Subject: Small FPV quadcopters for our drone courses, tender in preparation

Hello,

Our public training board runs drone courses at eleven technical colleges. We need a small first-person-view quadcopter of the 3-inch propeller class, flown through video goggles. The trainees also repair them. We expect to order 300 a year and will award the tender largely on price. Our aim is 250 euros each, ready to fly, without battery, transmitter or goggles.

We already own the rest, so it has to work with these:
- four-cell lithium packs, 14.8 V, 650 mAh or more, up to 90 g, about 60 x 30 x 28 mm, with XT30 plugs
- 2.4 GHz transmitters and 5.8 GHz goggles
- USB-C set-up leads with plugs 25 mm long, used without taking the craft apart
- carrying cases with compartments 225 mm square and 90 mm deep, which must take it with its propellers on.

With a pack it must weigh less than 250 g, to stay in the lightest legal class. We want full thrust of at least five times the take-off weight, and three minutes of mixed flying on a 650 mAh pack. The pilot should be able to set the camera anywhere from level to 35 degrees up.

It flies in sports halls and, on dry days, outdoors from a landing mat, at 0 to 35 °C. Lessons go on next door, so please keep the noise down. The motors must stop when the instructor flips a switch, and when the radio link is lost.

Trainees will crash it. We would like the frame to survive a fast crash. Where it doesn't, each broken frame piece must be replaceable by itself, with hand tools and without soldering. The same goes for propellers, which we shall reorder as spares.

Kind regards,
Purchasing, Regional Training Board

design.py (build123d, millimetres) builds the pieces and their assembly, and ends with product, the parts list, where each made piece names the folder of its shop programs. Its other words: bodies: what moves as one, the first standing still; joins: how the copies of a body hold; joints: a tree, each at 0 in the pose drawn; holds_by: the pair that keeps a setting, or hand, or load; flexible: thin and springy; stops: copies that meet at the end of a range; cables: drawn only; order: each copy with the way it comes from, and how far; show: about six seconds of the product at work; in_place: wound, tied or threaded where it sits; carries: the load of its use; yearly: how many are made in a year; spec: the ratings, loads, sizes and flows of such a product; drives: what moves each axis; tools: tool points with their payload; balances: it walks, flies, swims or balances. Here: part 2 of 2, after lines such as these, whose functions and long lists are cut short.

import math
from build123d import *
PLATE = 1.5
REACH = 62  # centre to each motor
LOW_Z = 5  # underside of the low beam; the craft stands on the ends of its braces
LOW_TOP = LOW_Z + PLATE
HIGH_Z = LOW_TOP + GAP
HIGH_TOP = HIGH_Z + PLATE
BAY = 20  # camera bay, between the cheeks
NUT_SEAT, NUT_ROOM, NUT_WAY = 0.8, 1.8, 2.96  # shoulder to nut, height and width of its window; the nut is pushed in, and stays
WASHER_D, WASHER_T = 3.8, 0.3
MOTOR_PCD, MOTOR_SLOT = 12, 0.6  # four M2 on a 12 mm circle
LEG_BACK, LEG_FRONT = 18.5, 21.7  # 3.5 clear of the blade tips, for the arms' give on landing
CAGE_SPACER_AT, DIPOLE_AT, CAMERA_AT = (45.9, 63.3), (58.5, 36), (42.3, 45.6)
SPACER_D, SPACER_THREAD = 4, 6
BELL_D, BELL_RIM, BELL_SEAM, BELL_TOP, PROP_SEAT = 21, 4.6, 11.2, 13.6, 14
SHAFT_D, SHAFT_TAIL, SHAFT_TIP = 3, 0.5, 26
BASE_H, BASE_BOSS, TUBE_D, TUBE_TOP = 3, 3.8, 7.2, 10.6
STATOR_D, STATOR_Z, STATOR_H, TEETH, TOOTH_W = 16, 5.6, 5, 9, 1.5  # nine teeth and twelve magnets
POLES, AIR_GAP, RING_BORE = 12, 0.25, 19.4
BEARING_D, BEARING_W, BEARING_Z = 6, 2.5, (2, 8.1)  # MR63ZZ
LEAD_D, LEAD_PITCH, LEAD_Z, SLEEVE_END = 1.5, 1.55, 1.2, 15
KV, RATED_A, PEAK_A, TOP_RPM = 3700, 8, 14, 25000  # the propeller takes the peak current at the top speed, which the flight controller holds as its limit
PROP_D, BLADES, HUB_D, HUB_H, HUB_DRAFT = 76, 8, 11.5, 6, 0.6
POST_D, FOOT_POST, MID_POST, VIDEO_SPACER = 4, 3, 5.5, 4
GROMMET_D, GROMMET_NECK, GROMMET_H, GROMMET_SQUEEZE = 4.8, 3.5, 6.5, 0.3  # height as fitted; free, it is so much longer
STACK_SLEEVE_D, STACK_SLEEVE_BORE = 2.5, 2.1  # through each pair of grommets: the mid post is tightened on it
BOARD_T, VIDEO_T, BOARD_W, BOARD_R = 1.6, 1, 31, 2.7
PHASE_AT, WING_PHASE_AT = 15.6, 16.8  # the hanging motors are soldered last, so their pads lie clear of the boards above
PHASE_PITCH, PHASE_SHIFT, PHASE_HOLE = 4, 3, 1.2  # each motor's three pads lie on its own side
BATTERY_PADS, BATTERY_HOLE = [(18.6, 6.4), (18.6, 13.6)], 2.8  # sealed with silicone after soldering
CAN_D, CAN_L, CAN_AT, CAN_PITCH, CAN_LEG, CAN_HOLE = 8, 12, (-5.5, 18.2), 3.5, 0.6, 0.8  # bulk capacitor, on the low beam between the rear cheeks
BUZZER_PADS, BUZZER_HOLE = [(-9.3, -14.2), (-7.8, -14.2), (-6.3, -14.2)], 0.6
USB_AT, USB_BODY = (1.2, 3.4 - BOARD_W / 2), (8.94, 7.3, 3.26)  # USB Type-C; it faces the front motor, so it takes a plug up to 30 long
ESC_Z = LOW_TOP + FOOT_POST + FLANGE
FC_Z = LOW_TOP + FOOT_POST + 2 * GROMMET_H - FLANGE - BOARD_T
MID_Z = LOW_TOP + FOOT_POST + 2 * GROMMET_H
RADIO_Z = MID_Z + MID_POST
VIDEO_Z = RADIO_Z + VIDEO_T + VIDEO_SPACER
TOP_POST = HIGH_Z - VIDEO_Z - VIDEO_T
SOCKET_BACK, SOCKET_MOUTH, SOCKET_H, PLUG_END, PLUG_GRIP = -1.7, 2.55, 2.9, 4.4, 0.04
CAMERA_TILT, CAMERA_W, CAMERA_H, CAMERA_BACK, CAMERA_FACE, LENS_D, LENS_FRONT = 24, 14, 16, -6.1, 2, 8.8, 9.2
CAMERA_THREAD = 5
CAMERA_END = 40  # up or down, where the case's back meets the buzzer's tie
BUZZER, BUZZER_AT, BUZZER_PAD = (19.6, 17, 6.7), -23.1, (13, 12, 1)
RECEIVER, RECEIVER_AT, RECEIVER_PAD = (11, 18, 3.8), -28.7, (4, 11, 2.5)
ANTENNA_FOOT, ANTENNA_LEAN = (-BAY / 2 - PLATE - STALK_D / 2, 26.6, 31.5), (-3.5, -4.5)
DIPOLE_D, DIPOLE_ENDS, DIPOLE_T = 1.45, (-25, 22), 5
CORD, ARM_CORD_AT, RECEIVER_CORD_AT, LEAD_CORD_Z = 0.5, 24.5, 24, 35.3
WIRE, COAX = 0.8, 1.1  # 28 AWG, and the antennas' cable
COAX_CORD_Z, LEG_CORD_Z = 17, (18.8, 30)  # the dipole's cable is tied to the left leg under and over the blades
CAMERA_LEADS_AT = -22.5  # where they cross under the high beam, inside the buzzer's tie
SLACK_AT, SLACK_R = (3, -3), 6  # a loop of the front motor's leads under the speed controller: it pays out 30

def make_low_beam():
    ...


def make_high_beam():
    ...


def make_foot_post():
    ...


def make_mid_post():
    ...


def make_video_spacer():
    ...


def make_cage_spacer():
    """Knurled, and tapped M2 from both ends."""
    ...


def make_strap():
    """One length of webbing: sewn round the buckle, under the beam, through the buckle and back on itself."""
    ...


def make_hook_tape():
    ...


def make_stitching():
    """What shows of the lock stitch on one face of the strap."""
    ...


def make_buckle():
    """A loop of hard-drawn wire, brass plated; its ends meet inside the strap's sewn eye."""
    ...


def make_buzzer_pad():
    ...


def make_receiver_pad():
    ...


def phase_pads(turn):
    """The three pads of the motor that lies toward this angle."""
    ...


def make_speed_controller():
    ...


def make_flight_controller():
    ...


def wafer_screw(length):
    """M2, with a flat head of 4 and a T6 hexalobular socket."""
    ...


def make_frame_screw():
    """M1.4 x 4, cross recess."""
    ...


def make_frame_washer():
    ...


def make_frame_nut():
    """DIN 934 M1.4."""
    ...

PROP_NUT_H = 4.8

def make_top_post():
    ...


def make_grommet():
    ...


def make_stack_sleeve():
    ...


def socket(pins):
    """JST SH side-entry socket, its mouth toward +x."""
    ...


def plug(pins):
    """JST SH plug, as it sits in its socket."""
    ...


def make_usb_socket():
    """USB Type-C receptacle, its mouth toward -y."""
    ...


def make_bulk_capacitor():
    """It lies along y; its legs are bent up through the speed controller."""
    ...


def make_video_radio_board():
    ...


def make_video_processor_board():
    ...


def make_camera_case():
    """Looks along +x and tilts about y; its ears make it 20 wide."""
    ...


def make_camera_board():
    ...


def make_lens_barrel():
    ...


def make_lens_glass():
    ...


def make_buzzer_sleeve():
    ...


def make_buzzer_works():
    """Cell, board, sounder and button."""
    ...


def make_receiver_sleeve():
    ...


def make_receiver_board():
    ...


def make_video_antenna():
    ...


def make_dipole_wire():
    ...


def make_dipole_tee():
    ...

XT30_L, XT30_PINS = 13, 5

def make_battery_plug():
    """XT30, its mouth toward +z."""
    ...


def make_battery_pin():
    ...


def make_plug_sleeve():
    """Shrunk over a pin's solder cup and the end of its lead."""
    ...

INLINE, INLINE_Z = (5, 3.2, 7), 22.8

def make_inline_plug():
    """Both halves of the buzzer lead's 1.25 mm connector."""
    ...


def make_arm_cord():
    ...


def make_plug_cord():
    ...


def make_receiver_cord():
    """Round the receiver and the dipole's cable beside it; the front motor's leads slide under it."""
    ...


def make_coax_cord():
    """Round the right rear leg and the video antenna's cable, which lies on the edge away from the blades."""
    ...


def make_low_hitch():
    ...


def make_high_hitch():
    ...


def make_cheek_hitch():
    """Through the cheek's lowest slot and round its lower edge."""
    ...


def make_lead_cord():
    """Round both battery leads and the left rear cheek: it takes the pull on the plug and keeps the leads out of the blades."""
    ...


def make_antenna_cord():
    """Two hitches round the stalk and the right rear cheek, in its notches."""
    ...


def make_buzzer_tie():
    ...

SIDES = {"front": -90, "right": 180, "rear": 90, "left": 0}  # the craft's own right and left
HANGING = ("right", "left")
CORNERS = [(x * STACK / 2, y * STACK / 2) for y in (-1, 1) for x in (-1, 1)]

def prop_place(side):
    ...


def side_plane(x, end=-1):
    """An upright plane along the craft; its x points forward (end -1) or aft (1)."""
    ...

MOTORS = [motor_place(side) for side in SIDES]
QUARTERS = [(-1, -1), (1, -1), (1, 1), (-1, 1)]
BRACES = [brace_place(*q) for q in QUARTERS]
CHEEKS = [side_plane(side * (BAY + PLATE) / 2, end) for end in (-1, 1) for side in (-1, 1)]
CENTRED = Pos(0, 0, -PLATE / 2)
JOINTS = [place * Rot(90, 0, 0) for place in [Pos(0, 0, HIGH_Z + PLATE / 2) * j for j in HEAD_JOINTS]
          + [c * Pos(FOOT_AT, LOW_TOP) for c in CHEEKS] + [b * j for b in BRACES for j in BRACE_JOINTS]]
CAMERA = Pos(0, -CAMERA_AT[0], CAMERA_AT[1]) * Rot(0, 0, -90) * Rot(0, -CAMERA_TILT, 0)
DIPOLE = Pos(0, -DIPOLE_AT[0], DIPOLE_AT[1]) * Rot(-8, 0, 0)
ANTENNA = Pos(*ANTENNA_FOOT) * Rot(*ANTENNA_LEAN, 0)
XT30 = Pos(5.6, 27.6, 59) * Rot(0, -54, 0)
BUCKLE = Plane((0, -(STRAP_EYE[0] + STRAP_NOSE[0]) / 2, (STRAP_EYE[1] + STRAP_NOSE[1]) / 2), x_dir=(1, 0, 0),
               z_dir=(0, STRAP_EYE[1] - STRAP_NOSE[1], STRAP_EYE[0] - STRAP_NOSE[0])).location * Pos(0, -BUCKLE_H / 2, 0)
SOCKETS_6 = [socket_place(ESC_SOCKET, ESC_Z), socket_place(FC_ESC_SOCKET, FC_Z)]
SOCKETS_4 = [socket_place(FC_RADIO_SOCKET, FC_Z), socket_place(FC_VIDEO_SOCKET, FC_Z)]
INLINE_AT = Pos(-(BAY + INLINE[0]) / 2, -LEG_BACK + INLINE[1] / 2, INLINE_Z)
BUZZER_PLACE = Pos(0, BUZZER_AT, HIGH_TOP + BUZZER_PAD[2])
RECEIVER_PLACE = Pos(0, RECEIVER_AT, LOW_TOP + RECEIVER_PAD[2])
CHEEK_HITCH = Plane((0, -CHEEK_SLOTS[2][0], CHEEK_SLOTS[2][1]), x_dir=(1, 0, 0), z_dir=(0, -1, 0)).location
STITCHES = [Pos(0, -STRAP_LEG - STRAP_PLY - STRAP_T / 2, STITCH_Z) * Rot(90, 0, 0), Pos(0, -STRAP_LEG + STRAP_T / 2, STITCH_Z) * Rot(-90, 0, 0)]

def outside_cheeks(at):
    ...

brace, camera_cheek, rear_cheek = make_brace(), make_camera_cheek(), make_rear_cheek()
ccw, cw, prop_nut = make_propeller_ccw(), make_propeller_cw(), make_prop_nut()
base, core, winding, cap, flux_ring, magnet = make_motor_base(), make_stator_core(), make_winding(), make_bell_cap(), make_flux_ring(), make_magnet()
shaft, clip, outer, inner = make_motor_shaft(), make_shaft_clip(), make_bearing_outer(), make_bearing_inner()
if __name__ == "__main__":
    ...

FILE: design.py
    frame_screw, washer, nut, grommet = make_frame_screw(), make_frame_washer(), make_frame_nut(), make_grommet()
    motor_screw, side_screw, top_screw, stack_screw = wafer_screw(4), wafer_screw(6), wafer_screw(14), wafer_screw(20)
    foot_post, mid_post, video_spacer, top_post = make_foot_post(), make_mid_post(), make_video_spacer(), make_top_post()
    socket_6, socket_4, plug_6, plug_4, arm_cord, battery_pin = socket(6), socket(4), plug(6), plug(4), make_arm_cord(), make_battery_pin()
    stack_sleeve, plug_sleeve, stitching = make_stack_sleeve(), make_plug_sleeve(), make_stitching()
    assembly = Compound(children=[
        Pos(0, 0, LOW_Z) * Rot(0, 0, 90) * make_low_beam(),  # Low beam-1
        Pos(0, 0, HIGH_Z) * make_high_beam(),  # High beam-1
        *[place * CENTRED * brace for place in BRACES],  # Brace
        *[place * CENTRED * camera_cheek for place in CHEEKS[:2]],  # Camera cheek
        *[place * CENTRED * rear_cheek for place in CHEEKS[2:]],  # Rear cheek
        Pos(-BAY / 2, -CAGE_SPACER_AT[0], CAGE_SPACER_AT[1]) * Rot(0, 90, 0) * make_cage_spacer(),  # Cage spacer-1
        *[place * side_screw for place in outside_cheeks(CAGE_SPACER_AT) + outside_cheeks(CAMERA_AT)],  # Side screw
        *[place * Pos(0, 0, PLATE + WASHER_T) * frame_screw for place in JOINTS],  # Frame screw
        *[place * Pos(0, 0, PLATE) * washer for place in JOINTS],  # Frame washer
        *[place * Pos(0, 0, -NUT_SEAT) * Rot(180, 0, 0) * nut for place in JOINTS],  # Frame nut
        *[place * base for place in MOTORS],  # Motor base
        *[place * core for place in MOTORS],  # Stator core
        *[place * winding for place in MOTORS],  # Winding
        *[place * Pos(0, 0, z) * outer for place in MOTORS for z in BEARING_Z],  # Bearing outer ring
        *[place * Pos(0, 0, z) * inner for place in MOTORS for z in BEARING_Z],  # Bearing inner ring
        *[place * shaft for place in MOTORS],  # Motor shaft
        *[place * clip for place in MOTORS],  # Shaft clip
        *[place * Rot(0, 0, 30) * cap for place in MOTORS],  # Bell cap
        *[place * flux_ring for place in MOTORS],  # Flux ring
        *[place * Rot(0, 0, k * 360 / POLES) * magnet for place in MOTORS for k in range(POLES)],  # Magnet
        *[place * Rot(0, 0, a) * Pos(MOTOR_PCD / 2, 0, -PLATE) * Rot(180, 0, 0) * motor_screw for place in MOTORS for a in (135, -45)],  # Motor screw
        *[prop_place(side) * ccw for side in ("front", "rear")],  # Propeller CCW
        *[prop_place(side) * cw for side in HANGING],  # Propeller CW
        *[place * Pos(0, 0, PROP_SEAT + HUB_H) * prop_nut for place in MOTORS],  # Propeller nut
        *[Pos(*c, LOW_Z) * Rot(180, 0, 0) * stack_screw for c in CORNERS],  # Stack screw
        *[Pos(*c, LOW_TOP) * foot_post for c in CORNERS],  # Foot post
        *[Pos(*c, LOW_TOP + FOOT_POST) * stack_sleeve for c in CORNERS],  # Stack sleeve
        *[Pos(*c, z) * Rot(turn, 0, 0) * grommet for z, turn in ((LOW_TOP + FOOT_POST, 0), (MID_Z, 180)) for c in CORNERS],  # Grommet
        Pos(0, 0, ESC_Z) * make_speed_controller(),  # Speed controller-1
        Pos(*CAN_AT, LOW_TOP + CAN_D / 2) * make_bulk_capacitor(),  # Bulk capacitor-1
        Pos(0, 0, FC_Z) * make_flight_controller(),  # Flight controller-1
        Pos(*USB_AT, FC_Z - USB_BODY[2]) * make_usb_socket(),  # USB socket-1
        *[place * socket_6 for place in SOCKETS_6],  # Six-way socket
        *[place * plug_6 for place in SOCKETS_6],  # Six-way plug
        *[place * socket_4 for place in SOCKETS_4],  # Four-way socket
        *[place * plug_4 for place in SOCKETS_4],  # Four-way plug
        *[Pos(*c, MID_Z) * mid_post for c in CORNERS],  # Mid post
        Pos(0, 0, RADIO_Z) * make_video_radio_board(),  # Video radio board-1
        *[Pos(*c, RADIO_Z + VIDEO_T) * video_spacer for c in CORNERS],  # Video spacer
        Pos(0, 0, VIDEO_Z) * make_video_processor_board(),  # Video processor board-1
        *[Pos(*c, VIDEO_Z + VIDEO_T) * top_post for c in CORNERS],  # Top post
        *[Pos(*c, HIGH_TOP) * top_screw for c in CORNERS],  # Top screw
        CAMERA * make_camera_case(),  # Camera case-1
        CAMERA * make_camera_board(),  # Camera board-1
        CAMERA * Rot(0, 90, 0) * make_lens_barrel(),  # Lens barrel-1
        CAMERA * Rot(0, 90, 0) * make_lens_glass(),  # Lens glass-1
        DIPOLE * make_dipole_wire(),  # Dipole wire-1
        DIPOLE * make_dipole_tee(),  # Dipole tee-1
        Pos(RECEIVER_PAD[0] / 2 + 1.5, RECEIVER_AT - 2, LOW_TOP) * make_receiver_pad(),  # Receiver pad-1
        RECEIVER_PLACE * make_receiver_sleeve(),  # Receiver sleeve-1
        RECEIVER_PLACE * make_receiver_board(),  # Receiver board-1
        Pos(0, -RECEIVER_CORD_AT, LOW_TOP) * Rot(90, 0, 0) * make_receiver_cord(),  # Receiver cord-1
        Pos(0, BUZZER_AT + 1.5, HIGH_TOP) * make_buzzer_pad(),  # Buzzer pad-1
        BUZZER_PLACE * make_buzzer_sleeve(),  # Buzzer sleeve-1
        BUZZER_PLACE * make_buzzer_works(),  # Buzzer works-1
        side_plane(0) * Pos(-BUZZER_AT, HIGH_Z) * make_buzzer_tie(),  # Buzzer tie-1
        INLINE_AT * make_inline_plug(),  # Buzzer plug-1
        Pos(0, 0, INLINE_Z + 1.2) * make_plug_cord(),  # Plug cord-1
        *[side_plane(x * ARM_CORD_AT) * Pos(0, HIGH_Z) * arm_cord for x in (-1, 1)],  # Arm cord
        ANTENNA * make_video_antenna(),  # Video antenna-1
        Location() * make_antenna_cord(),  # Antenna cord-1
        Pos(0, 0, COAX_CORD_Z) * make_coax_cord(),  # Coax cord-1
        Pos(0, 0, LEG_CORD_Z[0]) * Rot(180, 0, 0) * make_low_hitch(),  # Low hitch-1
        Pos(0, 0, LEG_CORD_Z[1]) * Rot(180, 0, 0) * make_high_hitch(),  # High hitch-1
        CHEEK_HITCH * make_cheek_hitch(),  # Cheek hitch-1
        Pos(0, 0, LEAD_CORD_Z) * make_lead_cord(),  # Lead cord-1
        side_plane(0) * make_strap(),  # Battery strap-1
        side_plane(0) * make_hook_tape(),  # Hook tape-1
        *[place * stitching for place in STITCHES],  # Stitching
        BUCKLE * make_buckle(),  # Buckle-1
        XT30 * make_battery_plug(),  # Battery plug-1
        *[XT30 * Pos(x * XT30_PINS / 2, 0, 0) * battery_pin for x in (1, -1)],  # Battery pin
        *[XT30 * Pos(x * XT30_PINS / 2, 0, 0) * plug_sleeve for x in (1, -1)],  # Plug sleeve
    ])


# ================================================================ wiring
def laid(d, colour, way, last_on="frame"):
    """A cable through (point, direction) pairs."""
    bodies = ["frame"] * (len(way) - 1) + [last_on]
    return {"d": d, "finish": f"{colour} silicone", "through": [[on, [round(v, 2) for v in Vector(p)], [round(v, 2) for v in Vector(w).normalized()]] for on, (p, w) in zip(bodies, way)]}


def lead(d, colour, points, start, end):
    """A cable through points; it leaves along start and arrives along end."""
    points = [Vector(p) for p in points]
    steps = [(b - a).normalized() for a, b in zip(points, points[1:])]
    return laid(d, colour, list(zip(points, [start, *(a + b for a, b in zip(steps, steps[1:])), end])))


def spot(place, x, y, z):
    return (place * Pos(x, y, z)).position


def slack_loop(k, z):
    """One front lead's way on from under the receiver: round three quarters of a circle, over itself, and up to its pad."""
    centre, radius, pad, over = Vector(*SLACK_AT), SLACK_R - k * LEAD_PITCH, phase_pads(SIDES["front"])[1 - k], z + LEAD_PITCH
    spokes = [(Vector(-1, 0).rotate(Axis.Z, -angle), height) for angle, height in ((0, z), (90, z), (180, z), (270, over))]
    return [(centre + spoke * radius + Vector(0, 0, height), spoke.rotate(Axis.Z, -90)) for spoke, height in spokes] + [
        ((pad.X, pad.Y + 2.2, over), (0, -1, 0)), ((pad.X, pad.Y, ESC_Z), (0, 0, 1))]


def motor_leads(side):
    """Three 24 AWG leads from the winding's tails along the arm to the speed controller."""
    out, turn = [], lambda p: Vector(p).rotate(Axis.Z, SIDES[side])
    for k in (-1, 0, 1):
        y, pad_y, inward, down = k * LEAD_PITCH, -PHASE_SHIFT + k * PHASE_PITCH, (-1, 0, 0), (0, 0, -1)
        z = HIGH_Z - LEAD_Z if side in HANGING else LOW_TOP + LEAD_Z
        way, flat = [((REACH - 5.2, y, z), inward), ((REACH - SLEEVE_END, y, z), inward)], LOW_TOP + LEAD_D / 2
        if side in HANGING:
            way += [((ARM_CORD_AT - 1.2, y, z), inward), ((17.9, y - 0.6, z - 5.6), (0, -0.2, -1)), ((17.9, (y + 2 * pad_y) / 3, 24.5), (0, -0.25, -1)),
                    ((18.2, pad_y, 18), down), ((WING_PHASE_AT, pad_y, ESC_Z + BOARD_T), down)]
        elif side == "rear":
            way += [((31, y - PHASE_SHIFT, z), inward), ((PHASE_AT + 4, pad_y, z), inward), ((PHASE_AT, pad_y, ESC_Z), (0, 0, 1))]
        else:
            way += [((36, y + SLACK_AT[0] - SLACK_R, flat), inward)]
        way = [(turn(p), turn(w)) for p, w in way] + (slack_loop(k, flat) if side == "front" else [])
        out.append(laid(LEAD_D, "white", way))
    return out


def pin_at(place, pins, k):
    return spot(place, PLUG_END, k - (pins - 1) / 2, SOCKET_H / 2)


def esc_wire(k, colour):
    """It turns back over its plug, 5 under the rear blades, and climbs to the flight controller."""
    a, b = pin_at(SOCKETS_6[0], 6, k), pin_at(SOCKETS_6[1], 6, k)
    return laid(WIRE, colour, [(a, (0, 1, 0)), (a + Vector(0, 1.6, 1.2), (0, 0, 1)), (a + Vector(0, 0, 2.4), (0, -1, 0)),
                               (((a.X + b.X) / 2, 19.5 + 0.75 * k, 17.2), (-1, -0.45, 0.1)), (b + Vector(0, 2.2, -2), (0, -0.2, 1)), (b, (0, -1, 0))])


ESC_HARNESS = [esc_wire(k, colour) for k, colour in enumerate(("red", "black", "white", "white", "white", "white"))]
RADIO_HARNESS = [lead(WIRE, colour, [a := pin_at(SOCKETS_4[0], 4, k), (-18.7 - 0.4 * k, a.Y - 2.6 - 0.3 * k, 15.4 + 0.9 * k), (-18.2, -13, 14.4 + 0.9 * k), (-12.5, -17.4, 13.6 + 0.9 * k), (-8.6 + 0.3 * k, -17.8, 12.9 + 0.8 * k),
                                     (-4.1 + k, RECEIVER_AT + 7.9, LOW_TOP + RECEIVER_PAD[2] + 2.65)], (-1, 0, 0), (0.1, -1, 0))
                 for k, colour in enumerate(("black", "red", "white", "green"))]
VIDEO_HARNESS = [lead(WIRE, colour, [a := pin_at(SOCKETS_4[1], 4, k), (a.X, a.Y + 2.5, a.Z + 2.5), (a.X, a.Y, RADIO_Z - 0.8), (a.X, 14.5, RADIO_Z - 0.8)], (0, 1, 0), (0, -1, 0))
                 for k, colour in enumerate(("red", "black", "yellow", "blue"))]
_plug = INLINE_AT.position
BUZZER_LEADS = [lead(WIRE, colour, [(x, y, FC_Z), (x - 0.6, y - 1.7, FC_Z - 1.9 - 0.3 * k), (_plug.X + 1.2 * k + 0.8, _plug.Y - 0.2, FC_Z + 0.6), (_plug.X + 1.2 * k, _plug.Y, INLINE_Z)], (0, 0, -1), (0, 0, 1))
                for k, (x, y), colour in zip((-1, 0, 1), BUZZER_PADS, ("green", "white", "black"))]
BUZZER_LEADS += [lead(WIRE, colour, [(_plug.X + 1.2 * k, _plug.Y, INLINE_Z + INLINE[2]), (-9.6 + 0.6 * k, -16.6 + 0.5 * k, 34.6 - 0.4 * k), (-6.3 + k, -23, 36), (-6.3 + k, -31.4, 37), (-6.3 + k, -34.2, 40.6), (-6.3 + k, -31.1, 44)], (0, 0, 1), (0, 1, 0))
                 for k, colour in zip((-1, 0, 1), ("green", "white", "black"))]


def camera_wire(k, colour):
    """From the video transmitter up through the buzzer's tie, and on in a short loop that lets the camera tilt."""
    tie, x = Vector(0, CAMERA_LEADS_AT + 0.9 * k, HIGH_Z - WIRE / 2), -3.2 - 0.9 * k
    return laid(WIRE, colour, [((3.2 - k, -14.3, VIDEO_Z - 0.8), (0, -1, 0)), ((3.6 - k, -19, 35.4), (0, -0.7, 1)), (tie + Vector(1.2, 0, 0), (-1, 0, 0)), (tie + Vector(-1.2, 0, 0), (-1, 0, 0)),
                               ((x, -26, 36.2), (0, -1, -1)), ((x, -33, 32.5), (0, -1, 0)), ((x, -36.8, 35.8), (0, -0.1, 1)), (spot(CAMERA, CAMERA_BACK, x, -4.5), CAMERA.x_axis.direction)], "camera")


CAMERA_LEADS = [camera_wire(k, colour) for k, colour in zip((-1, 0, 1), ("black", "white", "red"))]
_side, _cheek, _leg, _z = (RECEIVER[0] + COAX) / 2, (BAY - COAX) / 2, -LEG_BACK - COAX, LOW_TOP + RECEIVER_PAD[2] + RECEIVER[2]
DIPOLE_COAX = laid(COAX, "black", [((2, RECEIVER_AT - 8.1, _z - 1), (0, -1, 0)), ((4.2, RECEIVER_AT - 11.5, _z - 1.4), (1, 0, -0.2)), ((_side, RECEIVER_AT - 8, _z - 2.1), (0, 1, 0)),
                                   ((_side, -RECEIVER_CORD_AT + 0.5, _z - 2.1), (0, 1, 0)), ((_cheek, _leg, 15.5), (0, 0, 1)), ((_cheek, _leg, LEG_CORD_Z[1] + 0.5), (0, 0, 1)),
                                   ((_cheek, -26, 35.6), (0, -1, 0.2)), (spot(CHEEK_HITCH, _cheek, -1.9, 0), (0, -1, 0)), ((7.5, -46.5, 35), (-0.5, -1, -0.3)), (spot(DIPOLE, DIPOLE_T, 6, 0), (0, -1, 0.14))])
_outer, _edge = -(BAY + COAX) / 2 - PLATE, LEG_BACK - COAX / 2
VIDEO_COAX = laid(COAX, "black", [(ANTENNA_FOOT, -ANTENNA.z_axis.direction), ((-13, 24, 29.6), (0.2, -1, -0.1)), ((_outer - 0.1, 18.3, 26), (0.1, -0.4, -1)), ((-BAY / 2 - PLATE / 2, _edge, 20), (0, 0, -1)),
                                  ((-BAY / 2 - PLATE / 2, _edge, COAX_CORD_Z - 1.2), (0, 0, -1)), ((-9.4, _edge - 0.9, 14.3), (1, -0.4, 0)), ((-8.3, 16.6, 16.4), (0, 0, 1)),
                                  ((-8.9, 17.3, 23.5), (0, 0, 1)), ((-6.8, 14.3, RADIO_Z - 0.8), (0.3, -1, 0))])
_in = tuple(XT30.z_axis.direction)
BATTERY_LEADS = [lead(3.4, "red", [(*BATTERY_PADS[0], ESC_Z + BOARD_T), (18.4, 9.6, 25.5), (17.8, 17, LEAD_CORD_Z), (17.2, 21, 42.5), (16.2, 25.4, 51), spot(XT30, XT30_PINS / 2, 0, -5), spot(XT30, XT30_PINS / 2, 0, -1.5)], (0, 0, 1), _in),
                 lead(3.4, "black", [(*BATTERY_PADS[1], ESC_Z + BOARD_T), (18.2, 15.4, 25.5), (15.6, 21.6, LEAD_CORD_Z), (14.6, 25.8, 42.5), (12.2, 27.6, 49.6), spot(XT30, -XT30_PINS / 2, 0, -5), spot(XT30, -XT30_PINS / 2, 0, -1.5)], (0, 0, 1), _in)]


# ================================================================ product
def copies(piece, *numbers):
    return [f"{piece}-{n}" for n in numbers]


def rotor(n):
    """What turns in motor n."""
    return [*(f"{piece}-{n}" for piece in ("Motor shaft", "Shaft clip", "Bell cap", "Flux ring")), *copies("Bearing inner ring", 2 * n - 1, 2 * n), *copies("Magnet", *range(POLES * (n - 1) + 1, POLES * n + 1))]


def motor(n):
    return [*(f"{piece}-{n}" for piece in ("Motor base", "Stator core", "Winding")), *copies("Bearing outer ring", 2 * n - 1, 2 * n), *rotor(n)]


def put(names, way, travel):
    return {"put": [names] if isinstance(names, str) else names, "from": [round(v, 4) for v in way], "travel": travel}


ABOVE, BELOW, FOUR = (0, 0, 1), (0, 0, -1), (1, 2, 3, 4)
PROPELLERS = ["Propeller CCW-1", "Propeller CW-1", "Propeller CCW-2", "Propeller CW-2"]
CAMERA_PARTS = ["Camera case-1", "Camera board-1", "Lens barrel-1", "Lens glass-1"]
HITCHES, SEWN = ["Low hitch-1", "High hitch-1", "Cheek hitch-1"], ["Hook tape-1", "Stitching-1", "Stitching-2"]


def mount_motor(n):
    way, back = (ABOVE, BELOW) if n % 2 else (BELOW, ABOVE)
    return [put(motor(n), way, 30), put(copies("Motor screw", 2 * n - 1, 2 * n), back, 8)]


def mount_propeller(n):
    way = ABOVE if n % 2 else BELOW
    step = put(PROPELLERS[n - 1], way, 14)
    if n == 3:  # from behind, with one blade between the rear cheeks
        step = {"put": step["put"], "turn": {"at": list(MOTORS[n - 1].position), "axis": ABOVE, "angle": -10}, "path": [[0, 0, SHAFT_TIP - PROP_SEAT + 0.2], [0, 20, 0]]}
    return [step, put(f"Propeller nut-{n}", way, 8)]


def set_nut(n, way):
    return put(f"Frame nut-{n}", way, 5)


def draw_home(*numbers):
    way = JOINTS[numbers[0] - 1].z_axis.direction
    return [put([f"Frame screw-{n}", f"Frame washer-{n}"], way, 6) for n in numbers]


def mount_brace(n):
    """It comes in from outside, a little turned, and both tongues swing into their slots."""
    place, outward = BRACES[n - 1], Vector(*QUARTERS[n - 1], 0).normalized()
    swing = {"at": list(place.position), "axis": list(place.z_axis.direction), "angle": -2.4}
    return [{**put(f"Brace-{n}", outward, 25), "turn": swing}, set_nut(7 + 2 * n, outward), set_nut(8 + 2 * n, outward), *draw_home(7 + 2 * n), *draw_home(8 + 2 * n)]


def board_group(name, underneath, grommets, sockets):
    steps = [{"put": [f"{name}-1"]}, put(underneath, BELOW, 8), put(copies("Grommet", *grommets), ABOVE, 8)]
    for kind, n, place in sockets:
        steps += [put(f"{kind} socket-{n}", place.z_axis.direction, 5), put(f"{kind} plug-{n}", place.x_axis.direction, 5)]
    return [{"group": name, "steps": steps}, put(f"@{name}", ABOVE, 25)]


def male(d, pitch, z0, z1):
    return {"male": True, "d": d, "pitch": pitch, "from": [0, 0, z0], "to": [0, 0, z1]}


def female(d, pitch, a, b):
    return {"male": False, "d": d, "pitch": pitch, "from": list(a), "to": list(b)}


def carbon(folder):
    return {"folder": folder, "material": "FR4", "finish": "#1d1d1b plastic"}


def anodised(folder, *threads):
    return {"folder": folder, "material": "aluminium 7075-T6", "finish": "black anodised", **({"threads": list(threads)} if threads else {})}


def bought(name, material, finish, grams, **more):
    return {"bought": name, "material": material, "finish": finish, "grams": grams, **more}


def wafer(length):
    return bought(f"wafer head screw M2x{length}, T6, stainless, pre-coated with thread lock", "stainless steel", "stainless steel", round(0.07 + 0.02 * length, 2), threads=[male(2, 0.4, 0, -length)])


def lacing(length, colour="#efeadb"):
    return bought(f"waxed lacing cord, {length} long", "nylon", f"{colour} plastic", 0.05, flexible=True)


MOTOR = f"brushless outrunner motor 1605, {KV} KV, 16.8 V {PEAK_A} A, shaft M3"
FPV_CAMERA = "nano FPV camera 14 x 16 with 20 mm ears, 5 V 0.5 W"
PLUG = "XT30U plug on 14 AWG leads, its joints in shrink sleeve, 20 A, 40 A peak"
SEMS = "pan head screw M1.4x4 with captive washer 3.8, cross recess, pre-coated with thread lock"
TORQUE = 60 / (2 * math.pi * KV)  # N m for each ampere
WHITE = "#ecebe2 paint"

product = {
    "name": "3-inch FPV quadcopter with crossed beams",
    "yearly": 300,
    "pieces": {
        "Low beam": carbon("low_beam"), "High beam": carbon("high_beam"), "Brace": carbon("brace"),
        "Camera cheek": carbon("camera_cheek"), "Rear cheek": carbon("rear_cheek"),
        "Cage spacer": anodised("cage_spacer", female(2, 0.4, (0, 0, 0), (0, 0, SPACER_THREAD)), female(2, 0.4, (0, 0, BAY), (0, 0, BAY - SPACER_THREAD))),
        "Foot post": anodised("foot_post", female(2, 0.4, (0, 0, 0), (0, 0, FOOT_POST))),
        "Mid post": anodised("mid_post", female(2, 0.4, (0, 0, 0), (0, 0, MID_POST))),
        "Video spacer": anodised("video_spacer"),
        "Propeller CCW": {"folder": "propeller_ccw", "material": "PC", "finish": "smoke grey clear"},
        "Propeller CW": {"folder": "propeller_cw", "material": "PC", "finish": "smoke grey clear"},
        "Speed controller": {"folder": "speed_controller", "material": "FR4", "finish": "black plastic"},
        "Flight controller": {"folder": "flight_controller", "material": "FR4", "finish": "black plastic"},
        "Battery strap": {"folder": "battery_strap", "material": "fabric", "finish": "black fabric", "flexible": True},
        "Hook tape": bought("sew-on hook tape, 14 wide", "nylon", "black fabric", 0.2, flexible=True),
        "Stitching": bought("bonded nylon thread, Tex 70", "nylon", "#3a3620 fabric", 0.01, flexible=True),
        "Buckle": {"folder": "buckle", "material": "stainless steel 304", "finish": "brass"},
        "Buzzer pad": {"folder": "buzzer_pad", "material": "foam", "finish": "black foam"},
        "Receiver pad": {"folder": "receiver_pad", "material": "foam", "finish": "black foam"},
        "Motor base": bought(MOTOR, "aluminium 7075", WHITE, 1.1, threads=[female(2, 0.4, p, p + Vector(0, 0, BASE_H)) for p in (Vector(MOTOR_PCD / 2, 0).rotate(Axis.Z, a) for a in range(45, 360, 90))]),
        "Stator core": bought(MOTOR, "silicon steel", "steel", 3.3),
        "Winding": bought(MOTOR, "copper", "copper", 2.1),
        "Bearing outer ring": bought(MOTOR, "bearing steel", "steel", 0.18),
        "Bearing inner ring": bought(MOTOR, "bearing steel", "steel", 0.09),
        "Motor shaft": bought(MOTOR, "hardened steel", "stainless steel", 1.4, threads=[male(SHAFT_D, 0.5, SHAFT_TIP, PROP_SEAT + HUB_H - 1.5)]),
        "Shaft clip": bought(MOTOR, "spring steel", "blackened steel", 0.05),
        "Bell cap": bought(MOTOR, "aluminium 7075", WHITE, 1.1),
        "Flux ring": bought(MOTOR, "steel", WHITE, 2.9),
        "Magnet": bought(MOTOR, "neodymium", "nickel", 0.24),
        "Motor screw": wafer(4), "Side screw": wafer(6), "Top screw": wafer(14), "Stack screw": wafer(20),
        "Frame screw": bought(SEMS, "steel", "blackened steel", 0.07, threads=[male(1.4, 0.3, 0, -4)]),
        "Frame washer": bought(SEMS, "steel", "nickel", 0.02),
        "Frame nut": bought("hexagon nut DIN 934 M1.4", "steel", "blackened steel", 0.06, threads=[female(1.4, 0.3, (0, 0, 0), (0, 0, 1.2))]),
        "Propeller nut": bought("flanged nyloc nut M3, like DIN 6926", "steel", "nickel", 0.7, threads=[female(SHAFT_D, 0.5, (0, 0, 0), (0, 0, PROP_NUT_H))]),
        "Top post": bought(f"hexagon spacer M2 x {TOP_POST}, plain bore", "nylon", "black plastic", 0.05),
        "Stack sleeve": bought(f"tube spacer {STACK_SLEEVE_D} x {STACK_SLEEVE_BORE} x {2 * GROMMET_H:g}", "stainless steel", "stainless steel", 0.15),
        "Grommet": bought(f"silicone damping grommet, for a {GROMMET_NECK} mm hole", "silicone", "#d8c526 silicone", 0.09),
        "Bulk capacitor": bought(f"polymer capacitor 220 uF 35 V, {CAN_D} x {CAN_L}, 20 milliohm, 4 A ripple, sleeved", "aluminium", "black plastic", 0.9),
        "USB socket": bought("USB Type-C receptacle HRO TYPE-C-31-M-12", "stainless steel", "stainless steel", 0.5),
        "Six-way socket": bought("JST SM06B-SRSS-TB socket, 1 A", "nylon", "#f1eee2 plastic", 0.12),
        "Six-way plug": bought("JST SHR-06V-S plug, 1 A", "nylon", "#f1eee2 plastic", 0.06),
        "Four-way socket": bought("JST SM04B-SRSS-TB socket, 1 A", "nylon", "#f1eee2 plastic", 0.09),
        "Four-way plug": bought("JST SHR-04V-S plug, 1 A", "nylon", "#f1eee2 plastic", 0.04),
        "Video radio board": bought("5.8 GHz video transmitter, radio board, 7 to 25 V 3 W", "FR4", "#2b2815 plastic", 3.8),
        "Video processor board": bought("5.8 GHz video transmitter, processor board, 1.5 W", "FR4", "#2b2815 plastic", 2.8),
        "Camera case": bought(FPV_CAMERA, "ABS", "black plastic", 1.5, threads=[female(2, 0.4, (0, y * BAY / 2, 0), (0, y * (BAY / 2 - CAMERA_THREAD), 0)) for y in (-1, 1)]),
        "Camera board": bought(FPV_CAMERA, "FR4", "#14301c plastic", 0.8),
        "Lens barrel": bought(FPV_CAMERA, "aluminium", "black anodised", 1.2),
        "Lens glass": bought(FPV_CAMERA, "glass", "#10161c plastic", 0.1),
        "Dipole wire": bought("2.4 GHz T dipole antenna", "copper", "#b9b4a8 plastic", 0.4, flexible=True),
        "Dipole tee": bought("2.4 GHz T dipole antenna", "TPE", "black rubber", 0.2),
        "Receiver sleeve": bought("2.4 GHz nano receiver in shrink sleeve, 5 V 0.3 W", "polyolefin", "clear", 0.2),
        "Receiver board": bought("2.4 GHz nano receiver in shrink sleeve, 5 V 0.3 W", "FR4", "#7f9c7a plastic", 0.7),
        "Buzzer sleeve": bought("finder buzzer with its own protected cell, 5 V 0.4 W", "PVC", "#efd22a plastic", 0.4),
        "Buzzer works": bought("finder buzzer with its own protected cell, 5 V 0.4 W", "FR4", "#2a2118 plastic", 2.4),
        "Buzzer tie": bought("nylon cable tie, 2.5 wide, drawn tight and cut flush", "pa66", "natural white nylon", 0.2),

        "Buzzer plug": bought("in-line connector 1.25 mm, 3 ways, 1 A", "nylon", "#f1eee2 plastic", 0.15),
        "Plug cord": lacing(60), "Arm cord": lacing(70), "Coax cord": lacing(50), "Receiver cord": lacing(70), "Lead cord": lacing(80),
        "Antenna cord": lacing(120, "black"), **dict.fromkeys(("Low hitch", "High hitch", "Cheek hitch"), lacing(40, "black")),
        "Video antenna": bought("5.8 GHz circularly polarised antenna on a stalk, U.FL", "PC", "#0c0c0c plastic", 2.6),
        "Battery plug": bought(PLUG, "nylon", "black plastic", 0.5),
        "Battery pin": bought(PLUG, "brass", "gold", 0.3),
        "Plug sleeve": bought(PLUG, "polyolefin", "black rubber", 0.03),
    },
    "bodies": {
        "frame": ["Low beam-1"],
        **{f"{side} rotor": [*rotor(n), PROPELLERS[n - 1], f"Propeller nut-{n}"] for n, side in enumerate(SIDES, 1)},
        "camera": [*CAMERA_PARTS, *copies("Side screw", 3, 4)],
    },
    "joins": [
        ["Six-way socket-1", "Speed controller-1", "solder"], ["Six-way socket-2", "Flight controller-1", "solder"],
        ["Bulk capacitor-1", "Speed controller-1", "solder"], ["USB socket-1", "Flight controller-1", "solder"],
        *[[f"Four-way socket-{n}", "Flight controller-1", "solder"] for n in (1, 2)],
        *[[f"{kind} plug-{n}", f"{kind} socket-{n}", "press"] for kind in ("Six-way", "Four-way") for n in (1, 2)],  # keyed, held by the housings' ribs
        # The pads are foam tape, adhesive on both faces.
        ["Receiver pad-1", "Low beam-1", "glue"], ["Receiver sleeve-1", "Receiver pad-1", "glue"], ["Receiver cord-1", "Receiver sleeve-1", "tie"],
        ["Buzzer pad-1", "High beam-1", "glue"], ["Buzzer sleeve-1", "Buzzer pad-1", "glue"],
        ["Buzzer tie-1", "High beam-1", "tie"], ["Buzzer tie-1", "Buzzer sleeve-1", "tie"],
        ["Plug cord-1", "Camera cheek-1", "tie"], ["Plug cord-1", "Buzzer plug-1", "tie"],
        ["Antenna cord-1", "Rear cheek-1", "tie"], ["Antenna cord-1", "Video antenna-1", "tie"], ["Coax cord-1", "Rear cheek-1", "tie"], ["Lead cord-1", "Rear cheek-2", "tie"],
        *[[f"Arm cord-{n}", "High beam-1", "tie"] for n in (1, 2)], *[[hitch, "Camera cheek-2", "tie"] for hitch in HITCHES],
        *[[piece, "Battery strap-1", "sew"] for piece in SEWN],  # the buckle is captive in the sewn eye
        ["Battery strap-1", "High beam-1", "tie"],  # threaded through the beam's windows and closed on itself
    ],
    "joints": [
        *[{"name": f"{side} rotor", "type": "hinge", "on": "frame", "moves": f"{side} rotor", "at": list(spot(place, 0, 0, STATOR_Z)), "axis": [0, 0, -1 if side in HANGING else 1]} for side, place in zip(SIDES, MOTORS)],
        {"name": "camera tilt", "type": "hinge", "on": "frame", "moves": "camera", "at": list(CAMERA.position), "axis": [-1, 0, 0], "range": [-CAMERA_END - CAMERA_TILT, CAMERA_END - CAMERA_TILT], "holds_by": ["Side screw-3", "Camera cheek-1"]},
    ],
    # In use it is set between level and 40 degrees up; the tie is only the first thing that it meets, and a firm hand pushes past it
    "stops": [{"joint": "camera tilt", "at": end - CAMERA_TILT, "between": ["Camera case-1", "Buzzer tie-1"]} for end in (-CAMERA_END, CAMERA_END)],
    # Direct drive, without brake or encoder: the speed controller senses the back-EMF and brakes by complementary PWM, in about 0.04 s.
    "drives": [{"joint": f"{side} rotor", "by": [f"Stator core-{n}", f"Flux ring-{n}"], "rated": round(RATED_A * TORQUE, 4), "peak": round(PEAK_A * TORQUE, 4), "speed": TOP_RPM * 6, "brake": False} for n, side in enumerate(SIDES, 1)],
    "tools": [{"on": "High beam-1", "at": [0, 2, HIGH_TOP + 15], "payload_kg": 0.09}],  # the four-cell pack under the strap, its 28 mm side across the beam
    "carries": [{"on": ["High beam-1"], "newtons": 13.2}],
    "balances": True,
    # Rails and wiring:
    #   VBAT 14.8 V (16.8 full), 15 A lasting, 34 A peak: four-cell pack -> XT30 -> red and black 14 AWG -> speed controller; the red lead has no fuse yet, which holds up release
    #   each motor, 8 A lasting (19,000 rpm, 1.9 N), 14 A peak (8.7 V, 25,000 rpm, 3.3 N): its own three half bridges on the speed controller -> three white 24 AWG leads
    #   the flight controller measures the pack and trims the duty to 8.7 V at most; each speed comes back by bidirectional DShot, and is held to 25,000 rpm
    #   VBAT 0.5 A behind a 1 A fuse, and four DShot signals: speed controller -> six-way harness -> flight controller
    #   5 V, 0.3 A from the flight controller's step-down converter: receiver (four-way harness, with its UART), buzzer (three leads)
    #   3.3 V, 0.1 A from 5 V: processor and gyro; the speed controller makes its own 8 V for the gate drivers, and 3.3 V for its four processors
    #   VBAT 0.35 A and a UART: flight controller -> four-way harness -> video transmitter, which feeds the camera 5 V (three leads)
    #   dipole -> coaxial cable -> receiver; video transmitter -> coaxial cable -> video antenna
    #   stop: there is no button; the radio's arm switch or a lost link stops all four drives, and pulling the XT30 isolates
    "cables": [*(c for side in SIDES for c in motor_leads(side)), *BATTERY_LEADS, *ESC_HARNESS, *RADIO_HARNESS, *VIDEO_HARNESS, *BUZZER_LEADS, *CAMERA_LEADS, DIPOLE_COAX, VIDEO_COAX],
    "order": [
        {"put": ["Low beam-1"]}, *mount_motor(1), *mount_motor(3),
        put(copies("Stack screw", *FOUR), BELOW, 22), put(copies("Foot post", *FOUR), ABOVE, 20), put(copies("Stack sleeve", *FOUR), ABOVE, 18),
        *board_group("Speed controller", "Bulk capacitor-1", FOUR, [("Six-way", 1, SOCKETS_6[0])]),
        # The upright motors' leads and the battery's are soldered now, from above.
        *board_group("Flight controller", "USB socket-1", (5, 6, 7, 8), [("Six-way", 2, SOCKETS_6[1]), ("Four-way", 1, SOCKETS_4[0]), ("Four-way", 2, SOCKETS_4[1])]),
        put(copies("Mid post", *FOUR), ABOVE, 8), put("Video radio board-1", ABOVE, 10), put(copies("Video spacer", *FOUR), ABOVE, 6),
        put("Video processor board-1", ABOVE, 10), put(copies("Top post", *FOUR), ABOVE, 6),
        put("Receiver pad-1", ABOVE, 10), put(["Receiver sleeve-1", "Receiver board-1"], ABOVE, 20), {"put": ["Receiver cord-1"], "in_place": "tied"},
        *mount_propeller(1),  # before the cage, which overhangs it; to change it, its motor is unscrewed and drawn 25 forward on its slack leads
        {"group": "top", "steps": [
            {"put": ["High beam-1"]}, *mount_motor(2), *mount_motor(4), *[set_nut(n, ABOVE) for n in FOUR],
            put(["Camera cheek-1", "Rear cheek-1"], (-1, 0, 0), 6), *draw_home(1, 3),
            put(["Dipole wire-1", "Dipole tee-1"], (1, 0, 0), 40),
            put(["Camera cheek-2", "Rear cheek-2"], (1, 0, 0), 14), *draw_home(2, 4),
            put("Cage spacer-1", ABOVE, 8), put(CAMERA_PARTS, (0, -1, 0), 25),
            put(copies("Side screw", 1, 3), (-1, 0, 0), 8), put(copies("Side screw", 2, 4), (1, 0, 0), 8)]},
        put("@top", ABOVE, 45), put(copies("Top screw", *FOUR), ABOVE, 16),
        *[set_nut(n, (1 if n % 2 == 0 else -1, 0, 0)) for n in (5, 6, 7, 8)], *draw_home(5, 6, 7, 8),
        # The hanging motors' leads are soldered now, on the speed controller's wings.
        *(step for n in FOUR for step in mount_brace(n)),
        *(step for n in (2, 3, 4) for step in mount_propeller(n)),
        put("Buzzer pad-1", ABOVE, 10), put(["Buzzer sleeve-1", "Buzzer works-1"], ABOVE, 30), {"put": ["Buzzer tie-1"], "in_place": "tied"},
        put("Buzzer plug-1", (-1, 0, 0), 8), {"put": ["Plug cord-1"], "in_place": "tied"},
        put("Video antenna-1", ANTENNA.z_axis.direction, 40),
        {"put": ["Antenna cord-1", "Coax cord-1", "Arm cord-1", "Arm cord-2", *HITCHES], "in_place": "tied"},
        put("Buckle-1", ABOVE, 20), {"put": ["Battery strap-1"], "in_place": "threaded"},
        {"put": SEWN, "in_place": "threaded"},  # sewn on the bench, with the buckle in its eye, before the strap is threaded
        put(["Battery plug-1", *copies("Battery pin", 1, 2), *copies("Plug sleeve", 1, 2)], ABOVE, 30), {"put": ["Lead cord-1"], "in_place": "tied"},
    ],
    "show": [
        {"move": {"camera tilt": -CAMERA_TILT}, "seconds": 0.8}, {"move": {"camera tilt": 5}, "seconds": 0.8},
        {"move": {f"{side} rotor": 360 for side in SIDES}, "seconds": 1.4},
        {"move": {f"{side} rotor": 2520 for side in SIDES}, "seconds": 3, "steady": True},
    ],
    "spec": {"grams": 155, "volts": 14.8, "watts": 500},
}
